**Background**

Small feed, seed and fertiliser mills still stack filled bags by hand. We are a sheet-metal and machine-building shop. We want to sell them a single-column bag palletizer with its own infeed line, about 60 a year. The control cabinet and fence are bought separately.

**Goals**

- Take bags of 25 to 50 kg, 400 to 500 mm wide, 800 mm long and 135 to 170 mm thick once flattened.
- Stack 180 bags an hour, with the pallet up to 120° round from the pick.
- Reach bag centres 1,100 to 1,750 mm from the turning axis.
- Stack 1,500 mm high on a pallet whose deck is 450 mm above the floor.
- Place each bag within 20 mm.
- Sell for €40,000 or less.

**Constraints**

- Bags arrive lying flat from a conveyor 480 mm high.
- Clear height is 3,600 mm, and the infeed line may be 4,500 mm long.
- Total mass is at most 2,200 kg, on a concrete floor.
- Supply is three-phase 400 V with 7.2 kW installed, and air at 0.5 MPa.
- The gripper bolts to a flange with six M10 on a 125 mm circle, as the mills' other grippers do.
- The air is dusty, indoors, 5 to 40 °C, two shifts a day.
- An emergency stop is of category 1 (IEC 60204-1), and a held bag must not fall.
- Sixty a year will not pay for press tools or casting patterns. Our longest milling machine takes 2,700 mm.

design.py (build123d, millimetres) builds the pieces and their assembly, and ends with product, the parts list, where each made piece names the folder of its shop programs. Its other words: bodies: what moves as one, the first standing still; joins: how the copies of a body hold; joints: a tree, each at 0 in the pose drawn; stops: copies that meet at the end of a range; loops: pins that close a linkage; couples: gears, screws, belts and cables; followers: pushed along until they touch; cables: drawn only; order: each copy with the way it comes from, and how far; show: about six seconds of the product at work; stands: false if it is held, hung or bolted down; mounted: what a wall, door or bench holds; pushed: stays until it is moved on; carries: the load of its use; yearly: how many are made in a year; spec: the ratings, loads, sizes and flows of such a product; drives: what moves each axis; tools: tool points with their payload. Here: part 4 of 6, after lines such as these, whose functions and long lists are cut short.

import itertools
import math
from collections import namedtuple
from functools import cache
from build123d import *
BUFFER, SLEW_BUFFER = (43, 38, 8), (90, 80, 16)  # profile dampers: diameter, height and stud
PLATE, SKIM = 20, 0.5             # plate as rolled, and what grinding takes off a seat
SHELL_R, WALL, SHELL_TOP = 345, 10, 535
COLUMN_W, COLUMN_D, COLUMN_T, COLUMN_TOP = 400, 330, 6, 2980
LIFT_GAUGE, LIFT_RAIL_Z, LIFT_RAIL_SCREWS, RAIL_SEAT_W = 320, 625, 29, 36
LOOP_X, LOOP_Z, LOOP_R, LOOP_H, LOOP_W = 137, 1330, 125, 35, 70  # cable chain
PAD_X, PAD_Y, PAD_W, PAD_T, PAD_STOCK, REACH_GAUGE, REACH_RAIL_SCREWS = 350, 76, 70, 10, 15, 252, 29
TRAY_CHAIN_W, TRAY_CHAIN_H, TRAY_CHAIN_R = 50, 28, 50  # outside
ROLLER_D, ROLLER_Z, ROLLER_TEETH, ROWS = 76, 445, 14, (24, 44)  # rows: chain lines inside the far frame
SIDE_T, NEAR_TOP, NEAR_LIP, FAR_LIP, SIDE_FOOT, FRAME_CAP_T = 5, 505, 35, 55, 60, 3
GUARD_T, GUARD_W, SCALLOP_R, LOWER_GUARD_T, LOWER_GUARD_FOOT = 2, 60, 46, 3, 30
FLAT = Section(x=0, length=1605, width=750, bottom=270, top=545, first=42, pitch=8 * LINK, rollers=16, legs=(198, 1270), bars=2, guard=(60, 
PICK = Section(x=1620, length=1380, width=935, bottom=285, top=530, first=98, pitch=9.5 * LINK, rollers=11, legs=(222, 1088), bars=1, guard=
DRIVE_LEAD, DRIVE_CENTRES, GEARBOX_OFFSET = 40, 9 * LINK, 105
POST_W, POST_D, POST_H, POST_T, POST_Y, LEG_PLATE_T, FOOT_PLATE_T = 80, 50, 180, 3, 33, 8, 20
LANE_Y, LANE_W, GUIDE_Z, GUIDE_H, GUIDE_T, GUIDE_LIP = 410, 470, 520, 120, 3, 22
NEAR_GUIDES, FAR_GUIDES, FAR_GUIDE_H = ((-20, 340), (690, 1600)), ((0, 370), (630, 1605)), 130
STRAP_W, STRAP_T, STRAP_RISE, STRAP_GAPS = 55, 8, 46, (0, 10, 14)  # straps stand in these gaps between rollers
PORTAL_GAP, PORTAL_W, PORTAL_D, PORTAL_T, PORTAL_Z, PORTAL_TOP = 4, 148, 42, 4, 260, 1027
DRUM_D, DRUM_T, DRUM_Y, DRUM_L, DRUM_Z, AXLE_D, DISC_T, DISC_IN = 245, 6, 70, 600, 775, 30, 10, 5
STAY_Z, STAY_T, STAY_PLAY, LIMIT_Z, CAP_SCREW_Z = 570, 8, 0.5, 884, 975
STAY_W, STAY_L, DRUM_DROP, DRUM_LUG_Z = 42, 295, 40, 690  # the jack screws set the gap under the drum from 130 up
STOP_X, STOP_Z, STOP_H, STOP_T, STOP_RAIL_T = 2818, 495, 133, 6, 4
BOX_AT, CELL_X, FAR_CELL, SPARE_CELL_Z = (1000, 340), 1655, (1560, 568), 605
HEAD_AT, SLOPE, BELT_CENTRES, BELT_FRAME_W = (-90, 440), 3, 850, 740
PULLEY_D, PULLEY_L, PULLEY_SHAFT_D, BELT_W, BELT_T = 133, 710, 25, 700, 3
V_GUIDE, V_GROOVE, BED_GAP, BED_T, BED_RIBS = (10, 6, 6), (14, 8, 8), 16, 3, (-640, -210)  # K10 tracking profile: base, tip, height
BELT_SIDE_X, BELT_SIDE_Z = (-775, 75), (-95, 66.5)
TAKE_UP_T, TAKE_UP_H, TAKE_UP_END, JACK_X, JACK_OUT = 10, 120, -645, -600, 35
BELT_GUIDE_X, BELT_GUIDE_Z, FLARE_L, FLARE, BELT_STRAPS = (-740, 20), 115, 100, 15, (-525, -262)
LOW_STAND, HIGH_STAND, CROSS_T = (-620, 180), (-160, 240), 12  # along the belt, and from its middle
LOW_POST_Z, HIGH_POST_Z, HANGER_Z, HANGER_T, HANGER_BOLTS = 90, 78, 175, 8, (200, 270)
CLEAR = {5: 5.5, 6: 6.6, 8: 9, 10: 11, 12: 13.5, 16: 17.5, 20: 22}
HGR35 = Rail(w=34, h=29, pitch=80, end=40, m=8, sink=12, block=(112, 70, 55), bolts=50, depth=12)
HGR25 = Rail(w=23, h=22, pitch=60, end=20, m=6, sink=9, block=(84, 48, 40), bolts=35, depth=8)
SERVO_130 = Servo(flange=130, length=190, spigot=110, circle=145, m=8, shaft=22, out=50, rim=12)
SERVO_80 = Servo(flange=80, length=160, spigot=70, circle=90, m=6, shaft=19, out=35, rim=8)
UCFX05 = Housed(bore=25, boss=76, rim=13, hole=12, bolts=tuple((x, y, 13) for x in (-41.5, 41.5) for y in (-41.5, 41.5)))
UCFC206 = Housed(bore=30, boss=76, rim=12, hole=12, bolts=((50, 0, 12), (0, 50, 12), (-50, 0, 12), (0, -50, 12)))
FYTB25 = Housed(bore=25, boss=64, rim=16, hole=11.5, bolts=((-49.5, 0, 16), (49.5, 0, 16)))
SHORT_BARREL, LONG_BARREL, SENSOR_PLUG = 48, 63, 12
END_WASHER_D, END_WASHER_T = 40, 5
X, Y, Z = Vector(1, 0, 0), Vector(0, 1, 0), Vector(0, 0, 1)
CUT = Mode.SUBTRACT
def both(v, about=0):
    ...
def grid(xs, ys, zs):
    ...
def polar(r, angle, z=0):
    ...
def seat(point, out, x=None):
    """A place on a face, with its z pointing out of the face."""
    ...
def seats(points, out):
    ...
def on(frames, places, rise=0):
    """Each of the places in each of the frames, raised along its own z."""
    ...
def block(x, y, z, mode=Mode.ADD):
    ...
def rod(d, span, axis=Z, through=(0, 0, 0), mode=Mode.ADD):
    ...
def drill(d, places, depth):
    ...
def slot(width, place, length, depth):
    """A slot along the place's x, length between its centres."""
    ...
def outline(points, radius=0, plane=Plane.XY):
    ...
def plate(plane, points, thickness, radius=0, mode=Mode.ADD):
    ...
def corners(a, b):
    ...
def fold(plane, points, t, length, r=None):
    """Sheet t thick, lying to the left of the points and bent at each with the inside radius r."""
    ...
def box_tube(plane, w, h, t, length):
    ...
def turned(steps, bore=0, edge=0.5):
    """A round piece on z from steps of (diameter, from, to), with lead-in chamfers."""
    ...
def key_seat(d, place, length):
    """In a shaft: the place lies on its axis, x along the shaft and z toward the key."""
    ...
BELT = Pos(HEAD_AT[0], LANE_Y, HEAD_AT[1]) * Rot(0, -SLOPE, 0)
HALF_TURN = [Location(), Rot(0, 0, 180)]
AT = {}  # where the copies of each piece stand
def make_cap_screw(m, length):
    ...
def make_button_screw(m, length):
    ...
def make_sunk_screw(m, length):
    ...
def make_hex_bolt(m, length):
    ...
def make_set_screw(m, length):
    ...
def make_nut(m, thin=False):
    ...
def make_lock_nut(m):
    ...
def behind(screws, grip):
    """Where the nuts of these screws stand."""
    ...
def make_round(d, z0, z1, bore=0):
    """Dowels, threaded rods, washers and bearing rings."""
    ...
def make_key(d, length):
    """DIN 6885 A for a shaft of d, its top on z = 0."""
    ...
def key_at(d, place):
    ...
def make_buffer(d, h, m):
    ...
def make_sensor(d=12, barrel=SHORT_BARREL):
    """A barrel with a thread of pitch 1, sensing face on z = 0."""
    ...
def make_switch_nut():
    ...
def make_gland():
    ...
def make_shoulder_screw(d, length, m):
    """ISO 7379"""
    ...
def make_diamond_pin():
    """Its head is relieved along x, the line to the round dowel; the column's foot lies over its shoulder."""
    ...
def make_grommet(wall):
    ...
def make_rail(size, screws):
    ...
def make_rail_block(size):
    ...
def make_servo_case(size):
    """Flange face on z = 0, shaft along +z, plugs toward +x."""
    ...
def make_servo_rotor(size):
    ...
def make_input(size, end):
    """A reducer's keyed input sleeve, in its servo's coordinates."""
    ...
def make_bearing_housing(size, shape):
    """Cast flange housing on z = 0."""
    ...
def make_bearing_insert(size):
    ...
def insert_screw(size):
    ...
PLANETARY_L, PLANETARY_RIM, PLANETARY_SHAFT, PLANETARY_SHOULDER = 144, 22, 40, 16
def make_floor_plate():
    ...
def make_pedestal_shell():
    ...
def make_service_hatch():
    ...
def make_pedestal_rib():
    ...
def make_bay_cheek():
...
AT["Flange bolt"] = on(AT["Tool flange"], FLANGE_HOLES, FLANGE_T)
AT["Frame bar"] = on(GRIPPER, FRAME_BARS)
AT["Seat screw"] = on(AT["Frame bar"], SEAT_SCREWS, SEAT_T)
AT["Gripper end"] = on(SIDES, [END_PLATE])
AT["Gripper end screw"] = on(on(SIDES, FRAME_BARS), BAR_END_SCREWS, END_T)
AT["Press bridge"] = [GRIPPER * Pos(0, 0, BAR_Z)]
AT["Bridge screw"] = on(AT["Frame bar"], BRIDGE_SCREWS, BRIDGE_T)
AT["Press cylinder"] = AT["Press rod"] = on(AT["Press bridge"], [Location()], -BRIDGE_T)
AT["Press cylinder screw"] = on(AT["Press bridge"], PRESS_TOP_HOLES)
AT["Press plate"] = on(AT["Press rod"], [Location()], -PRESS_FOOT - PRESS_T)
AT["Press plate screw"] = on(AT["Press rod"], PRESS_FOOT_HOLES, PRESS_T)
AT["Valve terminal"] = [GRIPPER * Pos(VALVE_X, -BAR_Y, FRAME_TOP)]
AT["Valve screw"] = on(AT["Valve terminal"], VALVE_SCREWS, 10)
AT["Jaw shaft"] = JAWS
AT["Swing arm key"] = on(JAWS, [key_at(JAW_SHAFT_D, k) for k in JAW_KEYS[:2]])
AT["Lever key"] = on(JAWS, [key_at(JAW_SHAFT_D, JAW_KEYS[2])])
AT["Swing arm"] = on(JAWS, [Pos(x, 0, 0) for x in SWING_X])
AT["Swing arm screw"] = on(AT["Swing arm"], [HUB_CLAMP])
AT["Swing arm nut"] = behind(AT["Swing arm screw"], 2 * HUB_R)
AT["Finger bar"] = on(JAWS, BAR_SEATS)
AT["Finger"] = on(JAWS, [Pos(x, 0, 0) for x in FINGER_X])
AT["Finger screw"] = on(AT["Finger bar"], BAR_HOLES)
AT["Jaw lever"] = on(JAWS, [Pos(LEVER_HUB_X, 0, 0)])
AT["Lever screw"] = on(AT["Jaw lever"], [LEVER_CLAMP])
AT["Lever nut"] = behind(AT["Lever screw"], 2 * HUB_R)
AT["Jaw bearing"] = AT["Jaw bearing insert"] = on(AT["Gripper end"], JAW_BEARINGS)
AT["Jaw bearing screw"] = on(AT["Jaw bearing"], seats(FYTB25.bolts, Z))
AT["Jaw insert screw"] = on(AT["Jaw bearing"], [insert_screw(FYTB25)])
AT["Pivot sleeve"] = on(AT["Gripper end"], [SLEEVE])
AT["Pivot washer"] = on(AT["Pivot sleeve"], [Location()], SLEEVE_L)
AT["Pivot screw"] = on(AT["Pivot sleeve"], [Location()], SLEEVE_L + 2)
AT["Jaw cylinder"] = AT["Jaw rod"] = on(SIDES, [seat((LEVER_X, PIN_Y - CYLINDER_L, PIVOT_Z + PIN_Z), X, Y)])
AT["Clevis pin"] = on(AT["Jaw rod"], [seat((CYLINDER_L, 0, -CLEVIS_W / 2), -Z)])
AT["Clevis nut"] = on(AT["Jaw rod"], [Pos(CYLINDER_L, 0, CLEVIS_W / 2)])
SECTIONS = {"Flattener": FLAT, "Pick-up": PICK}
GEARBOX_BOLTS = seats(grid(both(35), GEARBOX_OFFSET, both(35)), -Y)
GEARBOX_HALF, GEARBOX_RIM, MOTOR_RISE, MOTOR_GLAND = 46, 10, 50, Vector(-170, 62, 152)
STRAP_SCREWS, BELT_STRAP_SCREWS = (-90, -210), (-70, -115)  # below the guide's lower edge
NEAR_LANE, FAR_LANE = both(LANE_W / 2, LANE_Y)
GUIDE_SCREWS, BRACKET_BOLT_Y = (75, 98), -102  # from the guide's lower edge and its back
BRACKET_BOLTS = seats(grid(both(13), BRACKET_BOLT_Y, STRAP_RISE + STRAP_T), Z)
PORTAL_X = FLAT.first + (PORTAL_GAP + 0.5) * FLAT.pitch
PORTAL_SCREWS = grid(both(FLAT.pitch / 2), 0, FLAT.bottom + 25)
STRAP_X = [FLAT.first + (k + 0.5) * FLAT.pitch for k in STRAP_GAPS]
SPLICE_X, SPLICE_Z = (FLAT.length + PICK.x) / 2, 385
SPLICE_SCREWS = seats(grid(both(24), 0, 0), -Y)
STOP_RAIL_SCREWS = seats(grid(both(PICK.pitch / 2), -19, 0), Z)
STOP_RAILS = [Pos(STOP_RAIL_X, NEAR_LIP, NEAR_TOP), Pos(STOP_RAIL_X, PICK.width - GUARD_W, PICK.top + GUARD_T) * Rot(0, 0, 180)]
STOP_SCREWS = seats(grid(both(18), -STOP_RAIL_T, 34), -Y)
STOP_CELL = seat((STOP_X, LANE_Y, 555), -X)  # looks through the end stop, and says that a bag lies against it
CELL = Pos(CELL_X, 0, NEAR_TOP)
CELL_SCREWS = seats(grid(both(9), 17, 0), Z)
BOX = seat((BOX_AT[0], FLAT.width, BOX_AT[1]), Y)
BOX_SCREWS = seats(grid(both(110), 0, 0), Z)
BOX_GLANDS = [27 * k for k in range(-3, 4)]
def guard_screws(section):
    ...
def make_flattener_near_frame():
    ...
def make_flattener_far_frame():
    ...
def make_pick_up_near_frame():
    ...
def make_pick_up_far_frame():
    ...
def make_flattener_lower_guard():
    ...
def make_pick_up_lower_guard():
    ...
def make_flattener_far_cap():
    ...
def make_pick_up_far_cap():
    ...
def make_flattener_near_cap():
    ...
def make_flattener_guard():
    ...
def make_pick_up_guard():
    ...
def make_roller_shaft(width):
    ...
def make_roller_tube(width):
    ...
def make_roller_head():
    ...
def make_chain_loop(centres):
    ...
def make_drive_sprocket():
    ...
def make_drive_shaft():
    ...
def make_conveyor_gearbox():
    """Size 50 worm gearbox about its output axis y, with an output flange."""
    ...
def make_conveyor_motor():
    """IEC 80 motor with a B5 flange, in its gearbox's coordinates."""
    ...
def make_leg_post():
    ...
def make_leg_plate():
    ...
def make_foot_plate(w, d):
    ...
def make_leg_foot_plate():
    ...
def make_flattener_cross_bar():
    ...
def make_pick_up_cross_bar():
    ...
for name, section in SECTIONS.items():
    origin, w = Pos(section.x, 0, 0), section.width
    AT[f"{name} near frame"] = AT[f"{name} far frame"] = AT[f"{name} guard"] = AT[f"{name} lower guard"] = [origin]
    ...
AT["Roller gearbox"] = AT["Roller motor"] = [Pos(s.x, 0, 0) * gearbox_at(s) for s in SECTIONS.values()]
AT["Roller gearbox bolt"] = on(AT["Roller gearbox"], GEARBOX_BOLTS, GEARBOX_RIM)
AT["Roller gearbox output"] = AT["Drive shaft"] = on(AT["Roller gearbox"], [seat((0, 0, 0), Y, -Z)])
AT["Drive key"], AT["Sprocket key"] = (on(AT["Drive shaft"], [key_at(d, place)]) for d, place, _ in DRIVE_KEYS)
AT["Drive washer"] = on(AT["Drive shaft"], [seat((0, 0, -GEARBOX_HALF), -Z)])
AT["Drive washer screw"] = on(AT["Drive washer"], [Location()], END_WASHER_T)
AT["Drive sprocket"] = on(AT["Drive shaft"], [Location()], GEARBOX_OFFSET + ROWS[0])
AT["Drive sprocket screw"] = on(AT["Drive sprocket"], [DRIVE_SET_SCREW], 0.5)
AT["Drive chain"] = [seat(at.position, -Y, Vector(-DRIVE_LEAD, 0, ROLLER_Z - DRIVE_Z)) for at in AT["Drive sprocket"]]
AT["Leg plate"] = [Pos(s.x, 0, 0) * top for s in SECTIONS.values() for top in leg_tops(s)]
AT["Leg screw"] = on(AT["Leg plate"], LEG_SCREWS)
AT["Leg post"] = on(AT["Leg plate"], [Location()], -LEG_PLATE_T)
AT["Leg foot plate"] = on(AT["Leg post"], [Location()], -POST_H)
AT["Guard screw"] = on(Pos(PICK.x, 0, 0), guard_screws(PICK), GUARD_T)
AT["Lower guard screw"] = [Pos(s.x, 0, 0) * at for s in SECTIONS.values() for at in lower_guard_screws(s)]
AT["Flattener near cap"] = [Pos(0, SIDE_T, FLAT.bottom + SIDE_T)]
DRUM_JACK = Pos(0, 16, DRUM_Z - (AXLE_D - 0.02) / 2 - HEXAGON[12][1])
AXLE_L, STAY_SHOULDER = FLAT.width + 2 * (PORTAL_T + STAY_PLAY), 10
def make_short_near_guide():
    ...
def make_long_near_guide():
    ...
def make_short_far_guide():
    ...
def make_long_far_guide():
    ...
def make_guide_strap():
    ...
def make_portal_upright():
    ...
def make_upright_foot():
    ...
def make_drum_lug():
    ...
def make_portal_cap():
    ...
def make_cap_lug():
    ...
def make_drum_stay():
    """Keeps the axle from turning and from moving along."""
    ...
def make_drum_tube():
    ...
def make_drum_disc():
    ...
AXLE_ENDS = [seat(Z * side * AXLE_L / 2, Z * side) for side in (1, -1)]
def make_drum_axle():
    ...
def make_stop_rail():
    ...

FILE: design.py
@cache
def make_end_stop():
    y0, y1, here = NEAR_LIP, PICK.width - GUARD_W, Pos(-STOP_X, 0, -STOP_Z)
    with BuildPart() as p:
        fold(Plane.XY, [(85, y1), (0, y1), (0, y0), (85, y0)], STOP_T, STOP_H)
        block((2 * STOP_T + 24, 85), (y0, y0 + STOP_T), (62, STOP_H), CUT)
        block((2 * STOP_T + 24, 85), (y1 - STOP_T, y1), (104, STOP_H), CUT)
        drill(6, on(on(here, STOP_RAILS), STOP_SCREWS, -STOP_RAIL_T), STOP_T)
        drill(12, [here * STOP_CELL], STOP_T)
    return p.part


@cache
def make_splice_plate():
    with BuildPart() as p:
        plate(Plane.XZ, corners(both(40), both(18)), SIDE_T, 4)
        drill(CLEAR[8], on(Location(), SPLICE_SCREWS, SIDE_T), SIDE_T)
    return p.part


@cache
def make_cell_bracket():
    with BuildPart() as p:
        fold(Plane.YZ.offset(-19), [(2, 0), (NEAR_LIP, 0), (NEAR_LIP, 92)], 3, 38)
        drill(CLEAR[5], on(Pos(0, 0, 3), CELL_SCREWS), 3)
        drill(12, [seat((0, NEAR_LIP, 50), Y)], 3)
    return p.part


@cache
def make_terminal_box():
    with BuildPart() as p:
        block(both(120), both(15), (0, 3))
        plate(Plane.XY, corners(both(98), both(55)), 70, 6)
        plate(Plane.XY.offset(70), corners(both(100), both(57)), 10, 7)
        for x in BOX_GLANDS:
            rod(20, (55, 72), Y, (x, 0, 35))
        drill(CLEAR[5], on(Pos(0, 0, 3), BOX_SCREWS), 3)
    return p.part


PORTAL_SIDES = on(Pos(PORTAL_X, FLAT.width / 2, 0), [turn * Pos(0, -FLAT.width / 2, 0) for turn in HALF_TURN])

DRUM = seat((PORTAL_X, DRUM_Y + DRUM_L / 2, DRUM_Z), -Y)
AT["Short near guide"], AT["Long near guide"] = ([Pos(x0, NEAR_LANE, GUIDE_Z)] for x0, _ in NEAR_GUIDES)
AT["Short far guide"], AT["Long far guide"] = ([Pos(x0, FAR_LANE, FLAT.top + GUARD_T)] for x0, _ in FAR_GUIDES)
AT["Far guide screw"] = on(Location(), guard_screws(FLAT), GUARD_T + GUIDE_T)
AT["Guide strap"] = [Pos(x, 0, GUIDE_Z) for x in STRAP_X]
AT["Guide strap screw"] = on(AT["Guide strap"], seats(grid(0, -STRAP_T, STRAP_SCREWS), -Y))
AT["Portal upright"] = AT["Upright foot"] = on(PORTAL_SIDES, [Pos(0, 0, PORTAL_Z)])
AT["Drum lug"] = on(PORTAL_SIDES, [Pos(0, 0, DRUM_LUG_Z)])
AT["Drum jack"] = on(PORTAL_SIDES, [DRUM_JACK])
AT["Drum jack nut"] = on(AT["Drum lug"], [Pos(0, DRUM_JACK.position.Y, 12)])
AT["Portal roller screw"] = on(PORTAL_SIDES, seats(grid(both(FLAT.pitch / 2), -PORTAL_T, ROLLER_Z), -Y))
AT["Portal screw"] = on(PORTAL_SIDES, seats(PORTAL_SCREWS, -Y), PORTAL_T)
AT["Portal cap screw"] = on(PORTAL_SIDES, seats(grid(both(48), 0, CAP_SCREW_Z), -Y), PORTAL_T)
AT["Portal cap"] = [Pos(PORTAL_X, FLAT.width / 2, PORTAL_TOP)]
AT["Cap lug"] = on(PORTAL_SIDES, [Pos(0, 0, CAP_SCREW_Z)])
AT["Drum stay"] = on(PORTAL_SIDES, [Pos(0, -PORTAL_T - STAY_PLAY, DRUM_Z)])
AT["Stay screw"] = on(PORTAL_SIDES, [seat((0, -PORTAL_T - STAY_SHOULDER, STAY_Z), -Y)])
AT["Stay nut"] = on(PORTAL_SIDES, [seat((0, 0, STAY_Z), Y)])
AT["Limit screw"] = on(PORTAL_SIDES, [seat((0, -PORTAL_T, LIMIT_Z), -Y)])
AT["Limit nut"] = on(PORTAL_SIDES, [seat((0, 0, LIMIT_Z), Y)])
AT["Drum tube"] = [DRUM]
AT["Drum disc"] = AT["Drum bearing"] = AT["Drum bearing insert"] = on(DRUM, [seat(Z * side * (DRUM_L / 2 - DISC_IN), Z * side) for side in (1, -1)])
AT["Drum bearing screw"] = on(AT["Drum bearing"], seats(UCFC206.bolts, Z))
AT["Drum insert screw"] = on(AT["Drum bearing"], [insert_screw(UCFC206)])
AT["Drum axle"] = [seat((PORTAL_X, FLAT.width / 2, DRUM_Z), -Y)]
AT["Axle screw"] = on(AT["Drum axle"], AXLE_ENDS, STAY_T)
AT["Stop rail"] = STOP_RAILS
AT["Stop rail screw"] = on(STOP_RAILS, STOP_RAIL_SCREWS, STOP_RAIL_T)
AT["End stop"] = [Pos(STOP_X, 0, STOP_Z)]
AT["End stop screw"] = on(STOP_RAILS, STOP_SCREWS)
AT["Splice plate"] = [Pos(SPLICE_X, 0, SPLICE_Z)]
AT["Splice screw"] = on(AT["Splice plate"], SPLICE_SCREWS, SIDE_T)
AT["Cell bracket"] = [CELL]
AT["Cell bracket screw"] = on(CELL, CELL_SCREWS, 3)
AT["Photocell"] = [seat((FAR_CELL[0], FAR_LANE - 1, FAR_CELL[1]), -Y), CELL * seat((0, NEAR_LIP + 8, 50), Y), STOP_CELL * Pos(0, 0, -1)]
AT["Photocell nut"] = [at * Rot(180, 0, 0) * Pos(0, 0, back) for at, back in zip(AT["Photocell"], (1 + GUIDE_T, 11, STOP_T - 1))]
AT["Terminal box"] = [BOX]
AT["Terminal box screw"] = on(BOX, BOX_SCREWS, 3)

# ---------------------------------------------------------------- belt conveyor
BELT_HALF, BELT_FLOOR = BELT_FRAME_W / 2, BELT_SIDE_Z[0] + SIDE_T
TAKE_UP_SCREWS = seats(grid((-755, -705), -BELT_HALF, both(38)), -Y)
TAKE_UPS = [Rot(a, 0, 0) * Pos(-BELT_CENTRES, -BELT_HALF, 0) for a in (0, 180)]
TAIL_BEARING = seat((0, -TAKE_UP_T, 0), -Y)
HEAD_BEARING = seat((0, BELT_HALF, 0), Y)
BELT_GEARBOX = Pos(0, -BELT_HALF - GEARBOX_OFFSET, 0)
SHAFT_END, DRIVE_END = BELT_HALF + TAKE_UP_T + 42, BELT_HALF + GEARBOX_OFFSET + GEARBOX_HALF + 1
BED_W = BELT_HALF - SIDE_T - BED_GAP / 2
HEAD_KEY = seat((0, 0, BELT_HALF + GEARBOX_OFFSET), X, Z)
PULLEYS = [BELT * seat((x, 0, 0), -Y, Z) for x in (0, -BELT_CENTRES)]
LOW_TOP, HIGH_TOP = ((BELT * Pos(x, 0, BELT_FLOOR)).position for x, _ in (LOW_STAND, HIGH_STAND))
LOW_POST_W, HIGH_POST_W, HIGH_POST_D, HIGH_POST_T, HIGH_POST_H = 45, 60, 40, 4, 222


def belt_side(side):
    """side: -1 near, 1 far."""
    y, (z0, z1), out = side * BELT_HALF, BELT_SIDE_Z, Y * side
    fold(Plane.YZ.offset(BELT_SIDE_X[0]), [(y - side * 45, z0), (y, z0), (y, z1)][::side], SIDE_T, BELT_SIDE_X[1] - BELT_SIDE_X[0])
    slot(36, seat((50, y, 0), out), 100, SIDE_T)
    drill(CLEAR[8], seats([(s.position.X, y, s.position.Z) for s in TAKE_UP_SCREWS] + grid(BELT_STRAPS, y, [BELT_GUIDE_Z + z for z in BELT_STRAP_SCREWS]), out), SIDE_T)


@cache
def make_belt_near_side():
    with BuildPart() as p:
        belt_side(-1)
        drill(CLEAR[8], on(BELT_GEARBOX, GEARBOX_BOLTS), SIDE_T)
    return p.part


@cache
def make_belt_far_side():
    with BuildPart() as p:
        belt_side(1)
        drill(CLEAR[10], on(HEAD_BEARING, seats(UCFX05.bolts, Z), -UCFX05.rim), SIDE_T)
    return p.part


@cache
def make_slider_bed():  # one of two halves, with the belt's profile between them
    x0, x1 = BELT_SIDE_X[0] + 8, -PULLEY_D / 2 - 15
    with BuildPart() as p:
        fold(Plane.XZ.offset(-BED_W / 2), [(x1, -35), (x1, 0), (x0, 0), (x0, -35)], BED_T, BED_W)
    return p.part


@cache
def make_bed_rib():
    with BuildPart() as p:
        block(both(3), both(BELT_HALF - SIDE_T), (-50, 0))
        rod(BED_GAP, both(3), X, mode=CUT)
    return p.part


@cache
def make_belt_cross_bar():
    with BuildPart() as p:
        block(both(60), both(BELT_HALF - 14), (0, CROSS_T))
    return p.part


@cache
def make_jack_lug():
    with BuildPart() as p:
        plate(Plane.YZ, corners((-JACK_OUT - 18, 0), both(30)), WALL, 4)
        drill(CLEAR[10], [seat((WALL, -JACK_OUT, 0), X)], WALL)
    return p.part


@cache
def make_take_up_plate():
    t, end = TAKE_UP_T, TAKE_UP_END + BELT_CENTRES
    with BuildPart() as p:
        fold(Plane.XY.offset(-TAKE_UP_H / 2), [(end, -JACK_OUT - 18), (end, 0), (-58, 0)], t, TAKE_UP_H, 12)
        drill(PULLEY_SHAFT_D + 9, [TAIL_BEARING], t)
        drill(10, on(TAIL_BEARING, seats(UCFX05.bolts, Z), -UCFX05.rim), t)
        for z in both(38):
            slot(CLEAR[8], seat((118, -t, z), -Y), 100, t)
        drill(10, [seat((end, -JACK_OUT, 0), X)], t)
    return p.part


def vee(size, r):
    """Section of the tracking profile or its groove, below the radius r."""
    base, tip, height = size
    return [(r, -base / 2), (r, base / 2), (r - height, tip / 2), (r - height, -tip / 2)]


@cache
def make_pulley(driven):
    """Turned true on its through shaft, which locking bushes hold."""
    d, half = PULLEY_SHAFT_D - 0.02, PULLEY_L / 2
    with BuildPart() as p:
        turned([(d, -SHAFT_END, -half), (PULLEY_D, -half, half), (d, half, DRIVE_END if driven else SHAFT_END)])
        revolve(outline(vee(V_GROOVE, PULLEY_D / 2), plane=Plane.XZ), Axis.Z, mode=CUT)
        for side in (-1, 1):
            revolve(outline(corners((25, PULLEY_D / 2 - 5), (side * (half - DISC_IN), side * half)), plane=Plane.XZ), Axis.Z, mode=CUT)
        if driven:
            key_seat(PULLEY_SHAFT_D, HEAD_KEY, LONG_KEY)
            drill(10, [Pos(0, 0, DRIVE_END)], 24)
    return p.part


@cache
def make_conveyor_belt():
    with BuildPart() as p:
        with BuildSketch(Plane.XZ):
            with Locations((-BELT_CENTRES / 2, 0)):
                SlotCenterToCenter(BELT_CENTRES, PULLEY_D + 2 * BELT_T)
                SlotCenterToCenter(BELT_CENTRES, PULLEY_D, mode=CUT)
        extrude(amount=BELT_W / 2, both=True)
        for turn in (Location(), Pos(-BELT_CENTRES, 0, 0) * Rot(0, 180, 0)):
            section = outline(vee(V_GUIDE, PULLEY_D / 2), plane=Plane(turn * seat((0, 0, 0), -X, Z)))
            revolve(section, Axis(turn.position, Y), 180)
            extrude(section, BELT_CENTRES, dir=(turn * Pos(-1, 0, 0)).position - turn.position)
    return p.part


def belt_guide(side):
    """side: -1 near, 1 far; the entry flares away from the lane."""
    x0, x1 = BELT_GUIDE_X
    fold(Plane.YZ.offset(x0), [(0, 0), (0, GUIDE_H), (side * GUIDE_LIP, GUIDE_H)][::-side], GUIDE_T, x1 - x0)
    fold(Plane.XY, [(x0, 0), (x0 - 10, 0), (x0 - 10 - FLARE_L, side * FLARE_L * math.tan(math.radians(FLARE)))][::-side], GUIDE_T, GUIDE_H - (45 if side > 0 else 10))
    if side < 0:
        length = FLARE_L / math.cos(math.radians(FLARE))
        flare = Plane(Vector(x0 - 10, 0) - polar(length, FLARE), x_dir=polar(1, FLARE + 90), z_dir=polar(1, FLARE))
        fold(flare, [(0, GUIDE_H - 20), (0, GUIDE_H), (-GUIDE_LIP, GUIDE_H)], GUIDE_T, length - 10)
    drill(CLEAR[8], seats(grid(BELT_STRAPS, 0, GUIDE_SCREWS), -Y * side), GUIDE_T)


@cache
def make_belt_near_guide():
    with BuildPart() as p:
        belt_guide(-1)
    return p.part


@cache
def make_belt_far_guide():
    with BuildPart() as p:
        belt_guide(1)
    return p.part


@cache
def make_low_post():
    h = LOW_TOP.Z - LOW_POST_Z
    with BuildPart() as p:
        box_tube(Plane.XY, LOW_POST_W, LOW_POST_W, POST_T, h + 10)
        split(bisect_by=Plane(Pos(0, 0, h) * Rot(0, -SLOPE, 0)), keep=Keep.BOTTOM)
    return p.part


@cache
def make_low_foot_plate():
    return make_foot_plate(LOW_POST_W, LOW_POST_W)


@cache
def make_low_gusset():
    with BuildPart() as p:
        plate(Plane.YZ.offset(-3), [(0, 0), (0, -90), (10, -90), (80, -10), (80, 0)], 6)
    return p.part


@cache
def make_hanger():
    low, rise = HANGER_Z - HIGH_TOP.Z, 55 * math.tan(math.radians(SLOPE))
    with BuildPart() as p:
        with BuildSketch(Plane.XZ.offset(-HANGER_T / 2)) as s:
            Polygon((-55, low), (55, low), (55, rise), (-55, -rise), align=None)
            fillet(s.vertices().group_by(Axis.Y)[0], 35)
        extrude(amount=HANGER_T)
        drill(CLEAR[10], seats(grid(0, HANGER_T / 2, [z - HIGH_TOP.Z for z in HANGER_BOLTS]) + [(36, HANGER_T / 2, low + 32)], Y), HANGER_T)
    return p.part


@cache
def make_high_post():
    x, y = HIGH_POST_W / 2, HIGH_POST_D / 2
    with BuildPart() as p:
        fold(Plane.XY, [(-x, y), (-x, -y), (x, -y), (x, y)], HIGH_POST_T, HIGH_POST_H)
        drill(CLEAR[10], seats(grid(0, -y, [z - HIGH_POST_Z for z in (2 * HANGER_BOLTS[0] - HANGER_BOLTS[1], *HANGER_BOLTS)]), -Y), HIGH_POST_T)
    return p.part


@cache
def make_high_foot_plate():
    return make_foot_plate(HIGH_POST_W, HIGH_POST_D)


HIGH_SIDES = [Pos(HIGH_TOP.X, LANE_Y, 0) * turn * Pos(0, -HIGH_STAND[1], 0) for turn in HALF_TURN]
BELT_GUIDE_SEATS = [BELT * Pos(x, 0, BELT_GUIDE_Z) * turn for turn in HALF_TURN for x in BELT_STRAPS]
AT["Belt near side"] = AT["Belt far side"] = AT["Conveyor belt"] = [BELT]
AT["Slider bed"] = [BELT * Pos(0, y, PULLEY_D / 2) for y in both((BED_W + BED_GAP) / 2)]
AT["Bed rib"] = [BELT * Pos(x, 0, PULLEY_D / 2 - BED_T) for x in BED_RIBS]
AT["Belt cross bar"] = [BELT * Pos(x, 0, BELT_FLOOR) for x, _ in (LOW_STAND, HIGH_STAND)]
AT["Jack lug"] = on(on(BELT, TAKE_UPS), [Pos(JACK_X + BELT_CENTRES, 0, 0)])
AT["Low post"] = AT["Low foot plate"] = [Pos(LOW_TOP.X, y, LOW_POST_Z) for y in both(LOW_STAND[1], LANE_Y)]
AT["Low gusset"] = on(Pos(LOW_TOP.X, LANE_Y, LOW_TOP.Z - 3 * math.tan(math.radians(SLOPE))), [turn * Pos(0, LOW_POST_W / 2 - LOW_STAND[1], 0) for turn in HALF_TURN])
AT["Hanger"] = [Pos(HIGH_TOP.X, y, HIGH_TOP.Z) for y in both(HIGH_STAND[1] + (HIGH_POST_D + HANGER_T) / 2, LANE_Y)]
AT["High post"] = AT["High foot plate"] = on(HIGH_SIDES, [Pos(0, 0, HIGH_POST_Z)])
AT["Hanger bolt"] = on(HIGH_SIDES, seats(grid(0, -HIGH_POST_D / 2 - HANGER_T, HANGER_BOLTS), -Y))
AT["Hanger nut"] = on(HIGH_SIDES, seats(grid(0, HIGH_POST_T - HIGH_POST_D / 2, HANGER_BOLTS), Y))
FOOT_PLATES = AT["Leg foot plate"] + AT["Low foot plate"] + AT["High foot plate"]
AT["Foot"] = [Pos(at.position.X, at.position.Y, 0) * Rot(0, 0, a) for at, a in zip(FOOT_PLATES, (0, 180) * 4 + (205, 90, 90, 90))]
AT["Foot nut"] = on(FOOT_PLATES, [Rot(180, 0, 0)], FOOT_PLATE_T)
AT["Head pulley"], AT["Tail pulley"] = ([at] for at in PULLEYS)
AT["Head key"] = [PULLEYS[0] * key_at(PULLEY_SHAFT_D, HEAD_KEY)]
AT["Belt gearbox"] = AT["Belt motor"] = [BELT * BELT_GEARBOX]
AT["Belt gearbox output"] = [PULLEYS[0] * Pos(0, 0, BELT_HALF + GEARBOX_OFFSET)]
AT["Belt gearbox bolt"] = on(AT["Belt gearbox"], GEARBOX_BOLTS, GEARBOX_RIM)
AT["Head washer"] = on(AT["Head pulley"], [Location()], DRIVE_END)  # seats on the shaft; the far bearing locates the pulley
AT["Head washer screw"] = on(AT["Head washer"], [Location()], END_WASHER_T)
AT["Take-up plate"] = on(BELT, TAKE_UPS)
AT["Take-up screw"] = on([BELT, BELT * Rot(180, 0, 0)], TAKE_UP_SCREWS, TAKE_UP_T)
AT["Jack rod"] = on(AT["Jack lug"], [seat((WALL + 16, -JACK_OUT, 0), X)])
AT["Jack nut"] = on(AT["Jack lug"], [seat((0, -JACK_OUT, 0), -X), seat((WALL, -JACK_OUT, 0), X)])
AT["Jack lock nut"] = on(AT["Take-up plate"], [seat((TAKE_UP_END + BELT_CENTRES, -JACK_OUT, 0), X)])
AT["Pulley bearing"] = AT["Pulley bearing insert"] = on(AT["Take-up plate"], [TAIL_BEARING]) + [BELT * HEAD_BEARING]
AT["Pulley bearing screw"] = on(AT["Pulley bearing"], seats(UCFX05.bolts, Z))
AT["Pulley insert screw"] = on(AT["Pulley bearing"], [insert_screw(UCFX05)])
AT["Belt near guide"], AT["Belt far guide"] = ([BELT * Pos(0, y, BELT_GUIDE_Z)] for y in both(LANE_W / 2))
AT["Belt strap"] = on(BELT_GUIDE_SEATS, [Pos(0, -BELT_HALF, 0)])
AT["Belt strap screw"] = on(AT["Belt strap"], seats(grid(0, -STRAP_T, BELT_STRAP_SCREWS), -Y))
AT["Guide bracket"] = on(AT["Guide strap"], [Pos(0, NEAR_LANE - GUIDE_T, 0)]) + on(BELT_GUIDE_SEATS, [Pos(0, -LANE_W / 2 - GUIDE_T, 0)])
AT["Guide screw"] = on(AT["Guide bracket"], seats(grid(0, GUIDE_T, GUIDE_SCREWS), Y))
AT["Bracket screw"] = on(AT["Guide bracket"], BRACKET_BOLTS)

# Weld nuts behind the side frames, each with its frame
FRAMES = [f"{name} {side} frame" for name in SECTIONS for side in ("near", "far")]
BELT_SIDES = ["Belt near side", "Belt far side"]
WELD_NUTS = {
    f"{name} weld nut": [(frames[k], nut) for screw, grip, frames in groups for k, nut in enumerate(behind(AT[screw][-len(frames) :], grip + SIDE_T))]
    for name, groups in {
        "Frame": [
            ("Leg screw", LEG_PLATE_T, [FRAMES[k // 8 * 2 + k // 2 % 2] for k in range(16)]),
            ("Roller gearbox bolt", GEARBOX_RIM, FRAMES[1:2] * 4 + FRAMES[3:] * 4),
            ("Guide strap screw", STRAP_T, FRAMES[:1] * 6),
            ("Portal screw", PORTAL_T, FRAMES[:1] * 2 + FRAMES[1:2] * 2),
            ("Splice screw", SIDE_T, FRAMES[::2]),
            ("Belt gearbox bolt", GEARBOX_RIM, BELT_SIDES[:1] * 4),
            ("Take-up screw", TAKE_UP_T, BELT_SIDES[:1] * 4 + BELT_SIDES[1:] * 4),
            ("Belt strap screw", STRAP_T, BELT_SIDES[:1] * 4 + BELT_SIDES[1:] * 4),
        ],
        "Bearing": [("Pulley bearing screw", UCFX05.rim, BELT_SIDES[1:] * 4)],
    }.items()
}
for name, nuts in WELD_NUTS.items():
    AT[name] = [nut for _, nut in nuts]

if __name__ == "__main__":
    assembly = Compound(children=[
        *[at * make_floor_plate() for at in AT["Floor plate"]],  # Floor plate
        *[at * make_pedestal_shell() for at in AT["Pedestal shell"]],  # Pedestal shell
        *[at * make_pedestal_rib() for at in AT["Pedestal rib"]],  # Pedestal rib
        *[at * make_bay_cheek() for at in AT["Bay cheek"]],  # Bay cheek
        *[at * make_deck() for at in AT["Deck"]],  # Deck
        *[at * make_lifting_lug() for at in AT["Lifting lug"]],  # Lifting lug
        *[at * make_slew_reducer() for at in AT["Slew reducer"]],  # Slew reducer
        *[at * make_slew_output() for at in AT["Slew output"]],  # Slew output
        *[at * make_input(SERVO_130, PLANETARY_L - 70.1) for at in AT["Slew input"]],  # Slew input
        *[at * make_servo_case(SERVO_130) for at in AT["Slew motor"]],  # Slew motor
        *[at * make_servo_rotor(SERVO_130) for at in AT["Slew rotor"]],  # Slew rotor
        *[at * make_cap_screw(8, 30) for at in AT["Slew motor screw"]],  # Slew motor screw
        *[at * make_slew_pinion() for at in AT["Slew pinion"]],  # Slew pinion
        *[at * make_set_screw(8, 12) for at in AT["Slew pinion screw"]],  # Slew pinion screw
        *[at * make_cap_screw(10, 40) for at in AT["Slew reducer screw"]],  # Slew reducer screw
        *[at * make_slewing_inner_ring() for at in AT["Slewing inner ring"]],  # Slewing inner ring
        *[at * make_slewing_outer_ring() for at in AT["Slewing outer ring"]],  # Slewing outer ring
        *[at * make_cap_screw(12, 50) for at in AT["Inner ring screw"]],  # Inner ring screw
        *[at * make_front_lid() for at in AT["Front lid"]],  # Front lid
        *[at * make_rear_lid() for at in AT["Rear lid"]],  # Rear lid
        *[at * make_button_screw(5, 12) for at in AT["Lid screw"]],  # Lid screw
        *[at * make_service_hatch() for at in AT["Service hatch"]],  # Service hatch
        *[at * make_button_screw(6, 12) for at in AT["Service screw"]],  # Service screw
        *[at * make_gland() for at in AT["Shell gland"]],  # Shell gland
        *[at * make_stop_shelf() for at in AT["Stop shelf"]],  # Stop shelf
        *[at * make_stop_cheek() for at in AT["Stop cheek"]],  # Stop cheek
        *[at * make_buffer(*SLEW_BUFFER) for at in AT["Slew buffer"]],  # Slew buffer
        *[at * make_pawl_post() for at in AT["Pawl post"]],  # Pawl post

        *[at * make_slew_pawl() for at in AT["Slew pawl"]],  # Slew pawl
        *[at * make_end_washer() for at in AT["Pawl washer"]],  # Pawl washer
        *[at * make_cap_screw(10, 25) for at in AT["Pawl screw"]],  # Pawl screw
        *[at * make_sensor() for at in AT["Slew switch"]],  # Slew switch
        *[at * make_nut(12, True) for at in AT["Slew switch nut"]],  # Slew switch nut
        *[at * make_bay_cover() for at in AT["Bay cover"]],  # Bay cover
        *[at * make_button_screw(5, 12) for at in AT["Bay screw"]],  # Bay screw
        *[at * make_base_connector() for at in AT["Base connector"]],  # Base connector
        *[at * make_cap_screw(5, 16) for at in AT["Connector screw"]],  # Connector screw
        *[at * make_lock_nut(5) for at in AT["Connector nut"]],  # Connector nut
        *[at * make_round(12, 0, 1.6, 6.4) for at in AT["Base earth washer"]],  # Base earth washer
        *[at * make_cap_screw(6, 10) for at in AT["Base earth screw"]],  # Base earth screw
        *[at * make_turntable() for at in AT["Turntable"]],  # Turntable
        *[at * make_cap_screw(20, 75) for at in AT["Slew dog"]],  # Slew dog
        *[at * make_cap_screw(12, 80) for at in AT["Turntable screw"]],  # Turntable screw
        *[at * make_round(10, 0, 30) for at in AT["Foot dowel"]],  # Foot dowel
        *[at * make_diamond_pin() for at in AT["Diamond pin"]],  # Diamond pin
        *[at * make_column_foot() for at in AT["Column foot"]],  # Column foot
        *[at * make_column_shell() for at in AT["Column shell"]],  # Column shell
        *[at * make_column_face() for at in AT["Column face"]],  # Column face
        *[at * make_top_bar() for at in AT["Top bar"]],  # Top bar
        *[at * make_chain_pad() for at in AT["Chain pad"]],  # Chain pad
        *[at * make_cap_screw(12, 40) for at in AT["Foot screw"]],  # Foot screw
        *[at * make_rail(HGR35, LIFT_RAIL_SCREWS) for at in AT["Lift rail"]],  # Lift rail
        *[at * make_cap_screw(8, 30) for at in AT["Lift rail screw"]],  # Lift rail screw
        *[at * make_grommet(COLUMN_T) for at in AT["Wall grommet"]],  # Wall grommet
        *[at * make_grommet(PLATE) for at in AT["Foot grommet"]],  # Foot grommet
        *[at * make_cable_bridge() for at in AT["Cable bridge"]],  # Cable bridge
        *[at * make_hatch() for at in AT["Hatch"]],  # Hatch
        *[at * make_button_screw(6, 10) for at in AT["Hatch screw"]],  # Hatch screw
        *[at * make_buffer(*BUFFER) for at in AT["Lower buffer"]],  # Lower buffer
        *[at * make_buffer(*BUFFER) for at in AT["Weight buffer"]],  # Weight buffer
        *[at * make_head_plate() for at in AT["Head plate"]],  # Head plate
        *[at * make_buffer(*BUFFER) for at in AT["Upper buffer"]],  # Upper buffer
        *[at * make_grommet(PLATE) for at in AT["Head grommet"]],  # Head grommet
        *[at * make_cap_screw(8, 35) for at in AT["Head screw"]],  # Head screw
        *[at * make_lift_gearbox() for at in AT["Lift gearbox"]],  # Lift gearbox
        *[at * make_lift_gearbox_cover() for at in AT["Lift gearbox cover"]],  # Lift gearbox cover
        *[at * make_worm_wheel(28, 45, 121, WORM_HALF, 14) for at in AT["Lift output"]],  # Lift output
        *[at * make_input(SERVO_130, 169) for at in AT["Lift input"]],  # Lift input
        *[at * make_servo_case(SERVO_130) for at in AT["Lift motor"]],  # Lift motor
        *[at * make_servo_rotor(SERVO_130) for at in AT["Lift rotor"]],  # Lift rotor
        *[at * make_cap_screw(8, 30) for at in AT["Lift motor screw"]],  # Lift motor screw
        *[at * make_lift_shaft() for at in AT["Lift shaft"]],  # Lift shaft
        *[at * make_lift_sprocket() for at in AT["Lift sprocket"]],  # Lift sprocket
        *[at * make_key(25, LONG_KEY) for at in AT["Lift key"]],  # Lift key
        *[at * make_set_screw(8, 12) for at in AT["Lift sprocket screw"]],  # Lift sprocket screw
        *[at * make_end_washer() for at in AT["Lift washer"]],  # Lift washer
        *[at * make_cap_screw(10, 25) for at in AT["Lift washer screw"]],  # Lift washer screw
        *[at * make_bearing_block() for at in AT["Bearing block"]],  # Bearing block
        *[at * make_bearing_insert(FYTB25) for at in AT["Shaft bearing inner"]],  # Shaft bearing inner
        *[at * make_bearing_housing(FYTB25, "oval") for at in AT["Shaft bearing outer"]],  # Shaft bearing outer
        *[at * make_cap_screw(10, 55) for at in AT["Shaft bearing screw"]],  # Shaft bearing screw
        *[at * make_lock_nut(10) for at in AT["Shaft bearing nut"]],  # Shaft bearing nut
        *[at * make_set_screw(6, 8) for at in AT["Shaft insert screw"]],  # Shaft insert screw
        *[at * make_cap_screw(10, 35) for at in AT["Gearbox foot screw"]],  # Gearbox foot screw
        *[at * make_cap_screw(10, 35) for at in AT["Block foot screw"]],  # Block foot screw
        *[at * make_guide_rod() for at in AT["Guide rod"]],  # Guide rod
        *[at * make_weight_end() for at in AT["Weight end"]],  # Weight end
        *[at * make_weight_slab() for at in AT["Weight slab"]],  # Weight slab
        *[at * make_weight_bush() for at in AT["Weight bush"]],  # Weight bush
        *[at * make_round(16, -430, 0) for at in AT["Tie rod"]],  # Tie rod
        *[at * make_lock_nut(16) for at in AT["Tie nut"]],  # Tie nut
        *[at * make_chain_anchor(WEIGHT_STUD) for at in AT["Weight anchor"]],  # Weight anchor
        *[at * make_nut(12, True) for at in AT["Weight anchor nut"]],  # Weight anchor nut
        *[at * make_rail_block(HGR35) for at in AT["Lift block"]],  # Lift block
        *[at * make_carriage() for at in AT["Carriage"]],  # Carriage
        *[at * make_cap_screw(8, 20) for at in AT["Carriage screw"]],  # Carriage screw
        *[at * make_anchor_block() for at in AT["Anchor block"]],  # Anchor block
        *[at * make_cap_screw(12, 30) for at in AT["Anchor block screw"]],  # Anchor block screw
        *[at * make_chain_anchor(CARRIAGE_STUD) for at in AT["Carriage anchor"]],  # Carriage anchor
        *[at * make_nut(12, True) for at in AT["Anchor lock nut"]],  # Anchor lock nut
        *[at * make_nut(12) for at in AT["Anchor nut"]],  # Anchor nut
        *[at * make_round(10, 0, 30) for at in AT["Root dowel"]],  # Root dowel
        *[at * make_chain_bracket() for at in AT["Chain bracket"]],  # Chain bracket
        *[at * make_chain_end() for at in AT["Moving chain end"]],  # Moving chain end
        *[at * make_cap_screw(8, 16) for at in AT["Chain bracket screw"]],  # Chain bracket screw
        *[at * make_chain_end() for at in AT["Fixed chain end"]],  # Fixed chain end
        *[at * make_cap_screw(5, 12) for at in AT["Fixed end screw"]],  # Fixed end screw
        *[at * make_cap_screw(5, 10) for at in AT["Moving end screw"]],  # Moving end screw
        *[at * make_cable_chain(LOOP_R, LOOP_H, LOOP_W - 4, LOOP_LEGS) for at in AT["Cable chain"]],  # Cable chain
        *[at * make_sensor(18) for at in AT["Lift switch"]],  # Lift switch
        *[at * make_switch_nut() for at in AT["Lift switch nut"]],  # Lift switch nut
        *[at * make_round(10, 0, 1, 5.3) for at in AT["Arm earth washer"]],  # Arm earth washer
        *[at * make_cap_screw(5, 6) for at in AT["Arm earth screw"]],  # Arm earth screw
        *[at * make_arm_root() for at in AT["Arm root"]],  # Arm root
        *[at * make_cap_screw(12, 35) for at in AT["Root screw"]],  # Root screw
        *[at * make_arm_beam() for at in AT["Arm beam"]],  # Arm beam
        *[at * make_left_pad() for at in AT["Left pad"]],  # Left pad
        *[at * make_right_pad() for at in AT["Right pad"]],  # Right pad
        *[at * make_arm_gusset() for at in AT["Arm gusset"]],  # Arm gusset
        *[at * make_stop_plate() for at in AT["Stop plate"]],  # Stop plate
        *[at * make_arm_end() for at in AT["Arm end"]],  # Arm end
        *[at * make_buffer(*BUFFER) for at in AT["Reach buffer"]],  # Reach buffer
        *[at * make_rail(HGR25, REACH_RAIL_SCREWS) for at in AT["Reach rail"]],  # Reach rail
        *[at * make_cap_screw(6, 20) for at in AT["Reach rail screw"]],  # Reach rail screw
        *[at * make_rack() for at in AT["Rack"]],  # Rack
        *[at * make_cap_screw(6, 25) for at in AT["Rack screw"]],  # Rack screw
        *[at * make_cable_tray() for at in AT["Cable tray"]],  # Cable tray
        *[at * make_button_screw(5, 12) for at in AT["Tray screw"]],  # Tray screw
        *[at * make_tray_chain_end() for at in AT["Tray chain end"]],  # Tray chain end
        *[at * make_button_screw(5, 12) for at in AT["Tray end screw"]],  # Tray end screw
        *[at * make_lock_nut(5) for at in AT["Tray end nut"]],  # Tray end nut
        *[at * make_cable_chain(TRAY_CHAIN_R, TRAY_CHAIN_H, TRAY_CHAIN_W, TRAY_LEGS) for at in AT["Tray chain"]],  # Tray chain
        *[at * make_cover_roof() for at in AT["Cover roof"]],  # Cover roof
        *[at * make_cover_side() for at in AT["Cover side"]],  # Cover side
        *[at * make_button_screw(6, 8) for at in AT["Cover screw"]],  # Cover screw
        *[at * make_button_screw(8, 8) for at in AT["Beam plug"]],  # Beam plug
        *[at * make_rail_block(HGR25) for at in AT["Reach block"]],  # Reach block
        *[at * make_trolley_plate() for at in AT["Trolley plate"]],  # Trolley plate
        *[at * make_cap_screw(6, 16) for at in AT["Trolley screw"]],  # Trolley screw
        *[at * make_angle_reducer() for at in AT["Reach reducer"]],  # Reach reducer
        *[at * make_angle_output() for at in AT["Reach output"]],  # Reach output
        *[at * make_input(SERVO_80, 61) for at in AT["Reach input"]],  # Reach input
        *[at * make_servo_case(SERVO_80) for at in AT["Reach motor"]],  # Reach motor
        *[at * make_servo_rotor(SERVO_80) for at in AT["Reach rotor"]],  # Reach rotor
        *[at * make_cap_screw(6, 20) for at in AT["Reach motor screw"]],  # Reach motor screw
        *[at * make_cap_screw(6, 16) for at in AT["Reach reducer screw"]],  # Reach reducer screw
        *[at * make_reach_pinion() for at in AT["Reach pinion"]],  # Reach pinion
        *[at * make_set_screw(6, 6) for at in AT["Reach pinion screw"]],  # Reach pinion screw
        *[at * make_angle_reducer() for at in AT["Wrist reducer"]],  # Wrist reducer
        *[at * make_angle_output() for at in AT["Wrist output"]],  # Wrist output
        *[at * make_input(SERVO_80, 61) for at in AT["Wrist input"]],  # Wrist input
        *[at * make_servo_case(SERVO_80) for at in AT["Wrist motor"]],  # Wrist motor
        *[at * make_servo_rotor(SERVO_80) for at in AT["Wrist rotor"]],  # Wrist rotor
        *[at * make_cap_screw(6, 20) for at in AT["Wrist motor screw"]],  # Wrist motor screw
        *[at * make_cap_screw(6, 16) for at in AT["Wrist reducer screw"]],  # Wrist reducer screw
        *[at * make_wrist_pinion() for at in AT["Wrist pinion"]],  # Wrist pinion
        *[at * make_set_screw(6, 6) for at in AT["Wrist pinion screw"]],  # Wrist pinion screw
        *[at * make_pinion_washer() for at in AT["Pinion washer"]],  # Pinion washer
        *[at * make_cap_screw(6, 16) for at in AT["Pinion end screw"]],  # Pinion end screw
        *[at * make_roller_ring(True) for at in AT["Wrist outer ring"]],  # Wrist outer ring
        *[at * make_roller_ring(False) for at in AT["Wrist inner ring"]],  # Wrist inner ring
        *[at * make_cap_screw(5, 20) for at in AT["Wrist bearing screw"]],  # Wrist bearing screw
        *[at * make_spindle_cap() for at in AT["Spindle cap"]],  # Spindle cap
        *[at * make_cap_screw(6, 20) for at in AT["Spindle screw"]],  # Spindle screw
        *[at * make_wrist_gear() for at in AT["Wrist gear"]],  # Wrist gear
        *[at * make_round(6, 0, 20) for at in AT["Gear dowel"]],  # Gear dowel
        *[at * make_wrist_dog() for at in AT["Wrist dog"]],  # Wrist dog
        *[at * make_sunk_screw(5, 12) for at in AT["Wrist dog screw"]],  # Wrist dog screw
        *[at * make_spindle() for at in AT["Spindle"]],  # Spindle
        *[at * make_tool_flange() for at in AT["Tool flange"]],  # Tool flange
        *[at * make_sensor(12, LONG_BARREL) for at in AT["Trolley switch"]],  # Trolley switch
        *[at * make_nut(12, True) for at in AT["Trolley switch nut"]],  # Trolley switch nut
        *[at * make_chain_tower() for at in AT["Chain tower"]],  # Chain tower
        *[at * make_button_screw(6, 12) for at in AT["Tower screw"]],  # Tower screw
        *[at * make_tray_chain_end() for at in AT["Tower chain end"]],  # Tower chain end
        *[at * make_button_screw(5, 16) for at in AT["Tower end screw"]],  # Tower end screw
        *[at * make_lock_nut(5) for at in AT["Tower end nut"]],  # Tower end nut
        *[at * make_sensor_box() for at in AT["Sensor box"]],  # Sensor box
        *[at * make_cap_screw(5, 16) for at in AT["Sensor box screw"]],  # Sensor box screw
        *[at * make_gripper_seat() for at in AT["Gripper seat"]],  # Gripper seat
        *[at * make_round(8, 0, 24) for at in AT["Flange dowel"]],  # Flange dowel
        *[at * make_hex_bolt(10, 30) for at in AT["Flange bolt"]],  # Flange bolt
        *[at * make_frame_bar() for at in AT["Frame bar"]],  # Frame bar
        *[at * make_cap_screw(8, 30) for at in AT["Seat screw"]],  # Seat screw
        *[at * make_gripper_end() for at in AT["Gripper end"]],  # Gripper end
        *[at * make_cap_screw(8, 30) for at in AT["Gripper end screw"]],  # Gripper end screw
        *[at * make_press_bridge() for at in AT["Press bridge"]],  # Press bridge
        *[at * make_cap_screw(8, 20) for at in AT["Bridge screw"]],  # Bridge screw
        *[at * make_press_cylinder() for at in AT["Press cylinder"]],  # Press cylinder
        *[at * make_press_rod() for at in AT["Press rod"]],  # Press rod
        *[at * make_cap_screw(6, 20) for at in AT["Press cylinder screw"]],  # Press cylinder screw
        *[at * make_press_plate() for at in AT["Press plate"]],  # Press plate
        *[at * make_button_screw(6, 12) for at in AT["Press plate screw"]],  # Press plate screw
        *[at * make_valve_terminal() for at in AT["Valve terminal"]],  # Valve terminal
        *[at * make_cap_screw(6, 20) for at in AT["Valve screw"]],  # Valve screw
        *[at * make_jaw_shaft() for at in AT["Jaw shaft"]],  # Jaw shaft
        *[at * make_key(25, SHORT_KEY) for at in AT["Swing arm key"]],  # Swing arm key
        *[at * make_key(25, SHORT_KEY) for at in AT["Lever key"]],  # Lever key
        *[at * make_swing_arm() for at in AT["Swing arm"]],  # Swing arm
        *[at * make_cap_screw(8, 60) for at in AT["Swing arm screw"]],  # Swing arm screw
        *[at * make_nut(8) for at in AT["Swing arm nut"]],  # Swing arm nut
        *[at * make_finger_bar() for at in AT["Finger bar"]],  # Finger bar
        *[at * make_finger() for at in AT["Finger"]],  # Finger
        *[at * make_button_screw(6, 30) for at in AT["Finger screw"]],  # Finger screw
        *[at * make_jaw_lever() for at in AT["Jaw lever"]],  # Jaw lever
        *[at * make_cap_screw(10, 65) for at in AT["Lever screw"]],  # Lever screw
        *[at * make_nut(10) for at in AT["Lever nut"]],  # Lever nut
        *[at * make_bearing_housing(FYTB25, "oval") for at in AT["Jaw bearing"]],  # Jaw bearing
        *[at * make_bearing_insert(FYTB25) for at in AT["Jaw bearing insert"]],  # Jaw bearing insert
        *[at * make_cap_screw(10, 30) for at in AT["Jaw bearing screw"]],  # Jaw bearing screw
        *[at * make_set_screw(6, 8) for at in AT["Jaw insert screw"]],  # Jaw insert screw
        *[at * make_pivot_sleeve() for at in AT["Pivot sleeve"]],  # Pivot sleeve
        *[at * make_round(20, 0, 2, 10.5) for at in AT["Pivot washer"]],  # Pivot washer
        *[at * make_cap_screw(10, 90) for at in AT["Pivot screw"]],  # Pivot screw
        *[at * make_jaw_cylinder() for at in AT["Jaw cylinder"]],  # Jaw cylinder
        *[at * make_jaw_rod() for at in AT["Jaw rod"]],  # Jaw rod
        *[at * make_shoulder_screw(16, CLEVIS_W, 12) for at in AT["Clevis pin"]],  # Clevis pin
        *[at * make_lock_nut(12) for at in AT["Clevis nut"]],  # Clevis nut
        *[at * make_flattener_near_frame() for at in AT["Flattener near frame"]],  # Flattener near frame
        *[at * make_flattener_far_frame() for at in AT["Flattener far frame"]],  # Flattener far frame
        *[at * make_flattener_guard() for at in AT["Flattener guard"]],  # Flattener guard

        *[at * make_flattener_lower_guard() for at in AT["Flattener lower guard"]],  # Flattener lower guard
        *[at * make_flattener_far_cap() for at in AT["Flattener far cap"]],  # Flattener far cap
        *[at * make_flattener_near_cap() for at in AT["Flattener near cap"]],  # Flattener near cap
        *[at * make_roller_tube(FLAT.width) for at in AT["Flattener roller"]],  # Flattener roller
        *[at * make_roller_head() for at in AT["Flattener roller head"]],  # Flattener roller head
        *[at * make_roller_shaft(FLAT.width) for at in AT["Flattener roller shaft"]],  # Flattener roller shaft
        *[at * make_chain_loop(FLAT.pitch) for at in AT["Flattener chain"]],  # Flattener chain
        *[at * make_flattener_cross_bar() for at in AT["Flattener cross bar"]],  # Flattener cross bar
        *[at * make_button_screw(10, 25) for at in AT["Flattener far screw"]],  # Flattener far screw
        *[at * make_button_screw(10, 25) for at in AT["Flattener near screw"]],  # Flattener near screw
        *[at * make_pick_up_near_frame() for at in AT["Pick-up near frame"]],  # Pick-up near frame
        *[at * make_pick_up_far_frame() for at in AT["Pick-up far frame"]],  # Pick-up far frame
        *[at * make_pick_up_guard() for at in AT["Pick-up guard"]],  # Pick-up guard
        *[at * make_pick_up_lower_guard() for at in AT["Pick-up lower guard"]],  # Pick-up lower guard
        *[at * make_pick_up_far_cap() for at in AT["Pick-up far cap"]],  # Pick-up far cap
        *[at * make_roller_tube(PICK.width) for at in AT["Pick-up roller"]],  # Pick-up roller
        *[at * make_roller_head() for at in AT["Pick-up roller head"]],  # Pick-up roller head
        *[at * make_roller_shaft(PICK.width) for at in AT["Pick-up roller shaft"]],  # Pick-up roller shaft
        *[at * make_chain_loop(PICK.pitch) for at in AT["Pick-up chain"]],  # Pick-up chain
        *[at * make_pick_up_cross_bar() for at in AT["Pick-up cross bar"]],  # Pick-up cross bar
        *[at * make_button_screw(10, 25) for at in AT["Pick-up far screw"]],  # Pick-up far screw
        *[at * make_button_screw(10, 25) for at in AT["Pick-up near screw"]],  # Pick-up near screw
        *[at * make_conveyor_gearbox() for at in AT["Roller gearbox"]],  # Roller gearbox
        *[at * make_conveyor_motor() for at in AT["Roller motor"]],  # Roller motor
        *[at * make_hex_bolt(8, 25) for at in AT["Roller gearbox bolt"]],  # Roller gearbox bolt
        *[at * make_worm_wheel(25, 40, 80, GEARBOX_HALF, 11) for at in AT["Roller gearbox output"]],  # Roller gearbox output
        *[at * make_drive_shaft() for at in AT["Drive shaft"]],  # Drive shaft
        *[at * make_key(25, LONG_KEY) for at in AT["Drive key"]],  # Drive key
        *[at * make_key(20, SHORT_KEY) for at in AT["Sprocket key"]],  # Sprocket key
        *[at * make_end_washer() for at in AT["Drive washer"]],  # Drive washer
        *[at * make_cap_screw(10, 25) for at in AT["Drive washer screw"]],  # Drive washer screw
        *[at * make_drive_sprocket() for at in AT["Drive sprocket"]],  # Drive sprocket
        *[at * make_set_screw(6, 8) for at in AT["Drive sprocket screw"]],  # Drive sprocket screw
        *[at * make_chain_loop(DRIVE_CENTRES) for at in AT["Drive chain"]],  # Drive chain
        *[at * make_leg_plate() for at in AT["Leg plate"]],  # Leg plate
        *[at * make_cap_screw(8, 20) for at in AT["Leg screw"]],  # Leg screw
        *[at * make_leg_post() for at in AT["Leg post"]],  # Leg post
        *[at * make_leg_foot_plate() for at in AT["Leg foot plate"]],  # Leg foot plate
        *[at * make_button_screw(5, 8) for at in AT["Guard screw"]],  # Guard screw
        *[at * make_button_screw(5, 10) for at in AT["Lower guard screw"]],  # Lower guard screw
        *[at * make_short_near_guide() for at in AT["Short near guide"]],  # Short near guide
        *[at * make_long_near_guide() for at in AT["Long near guide"]],  # Long near guide
        *[at * make_short_far_guide() for at in AT["Short far guide"]],  # Short far guide
        *[at * make_long_far_guide() for at in AT["Long far guide"]],  # Long far guide
        *[at * make_button_screw(5, 10) for at in AT["Far guide screw"]],  # Far guide screw
        *[at * make_guide_strap() for at in AT["Guide strap"]],  # Guide strap
        *[at * make_cap_screw(8, 20) for at in AT["Guide strap screw"]],  # Guide strap screw
        *[at * make_portal_upright() for at in AT["Portal upright"]],  # Portal upright
        *[at * make_upright_foot() for at in AT["Upright foot"]],  # Upright foot
        *[at * make_drum_lug() for at in AT["Drum lug"]],  # Drum lug
        *[at * make_hex_bolt(12, 80) for at in AT["Drum jack"]],  # Drum jack
        *[at * make_nut(12, True) for at in AT["Drum jack nut"]],  # Drum jack nut
        *[at * make_button_screw(10, 25) for at in AT["Portal roller screw"]],  # Portal roller screw
        *[at * make_cap_screw(8, 16) for at in AT["Portal screw"]],  # Portal screw
        *[at * make_cap_screw(8, 12) for at in AT["Portal cap screw"]],  # Portal cap screw
        *[at * make_portal_cap() for at in AT["Portal cap"]],  # Portal cap
        *[at * make_cap_lug() for at in AT["Cap lug"]],  # Cap lug
        *[at * make_drum_stay() for at in AT["Drum stay"]],  # Drum stay
        *[at * make_shoulder_screw(10, STAY_SHOULDER, 8) for at in AT["Stay screw"]],  # Stay screw
        *[at * make_nut(8) for at in AT["Stay nut"]],  # Stay nut
        *[at * make_cap_screw(12, 16) for at in AT["Limit screw"]],  # Limit screw
        *[at * make_nut(12) for at in AT["Limit nut"]],  # Limit nut
        *[at * make_drum_tube() for at in AT["Drum tube"]],  # Drum tube
        *[at * make_drum_disc() for at in AT["Drum disc"]],  # Drum disc
        *[at * make_bearing_housing(UCFC206, "round") for at in AT["Drum bearing"]],  # Drum bearing
        *[at * make_bearing_insert(UCFC206) for at in AT["Drum bearing insert"]],  # Drum bearing insert
        *[at * make_cap_screw(10, 25) for at in AT["Drum bearing screw"]],  # Drum bearing screw
        *[at * make_set_screw(6, 8) for at in AT["Drum insert screw"]],  # Drum insert screw
        *[at * make_drum_axle() for at in AT["Drum axle"]],  # Drum axle
        *[at * make_cap_screw(12, 30) for at in AT["Axle screw"]],  # Axle screw
        *[at * make_stop_rail() for at in AT["Stop rail"]],  # Stop rail
        *[at * make_button_screw(5, 12) for at in AT["Stop rail screw"]],  # Stop rail screw
        *[at * make_end_stop() for at in AT["End stop"]],  # End stop
        *[at * make_button_screw(6, 10) for at in AT["End stop screw"]],  # End stop screw
        *[at * make_splice_plate() for at in AT["Splice plate"]],  # Splice plate
        *[at * make_cap_screw(8, 20) for at in AT["Splice screw"]],  # Splice screw
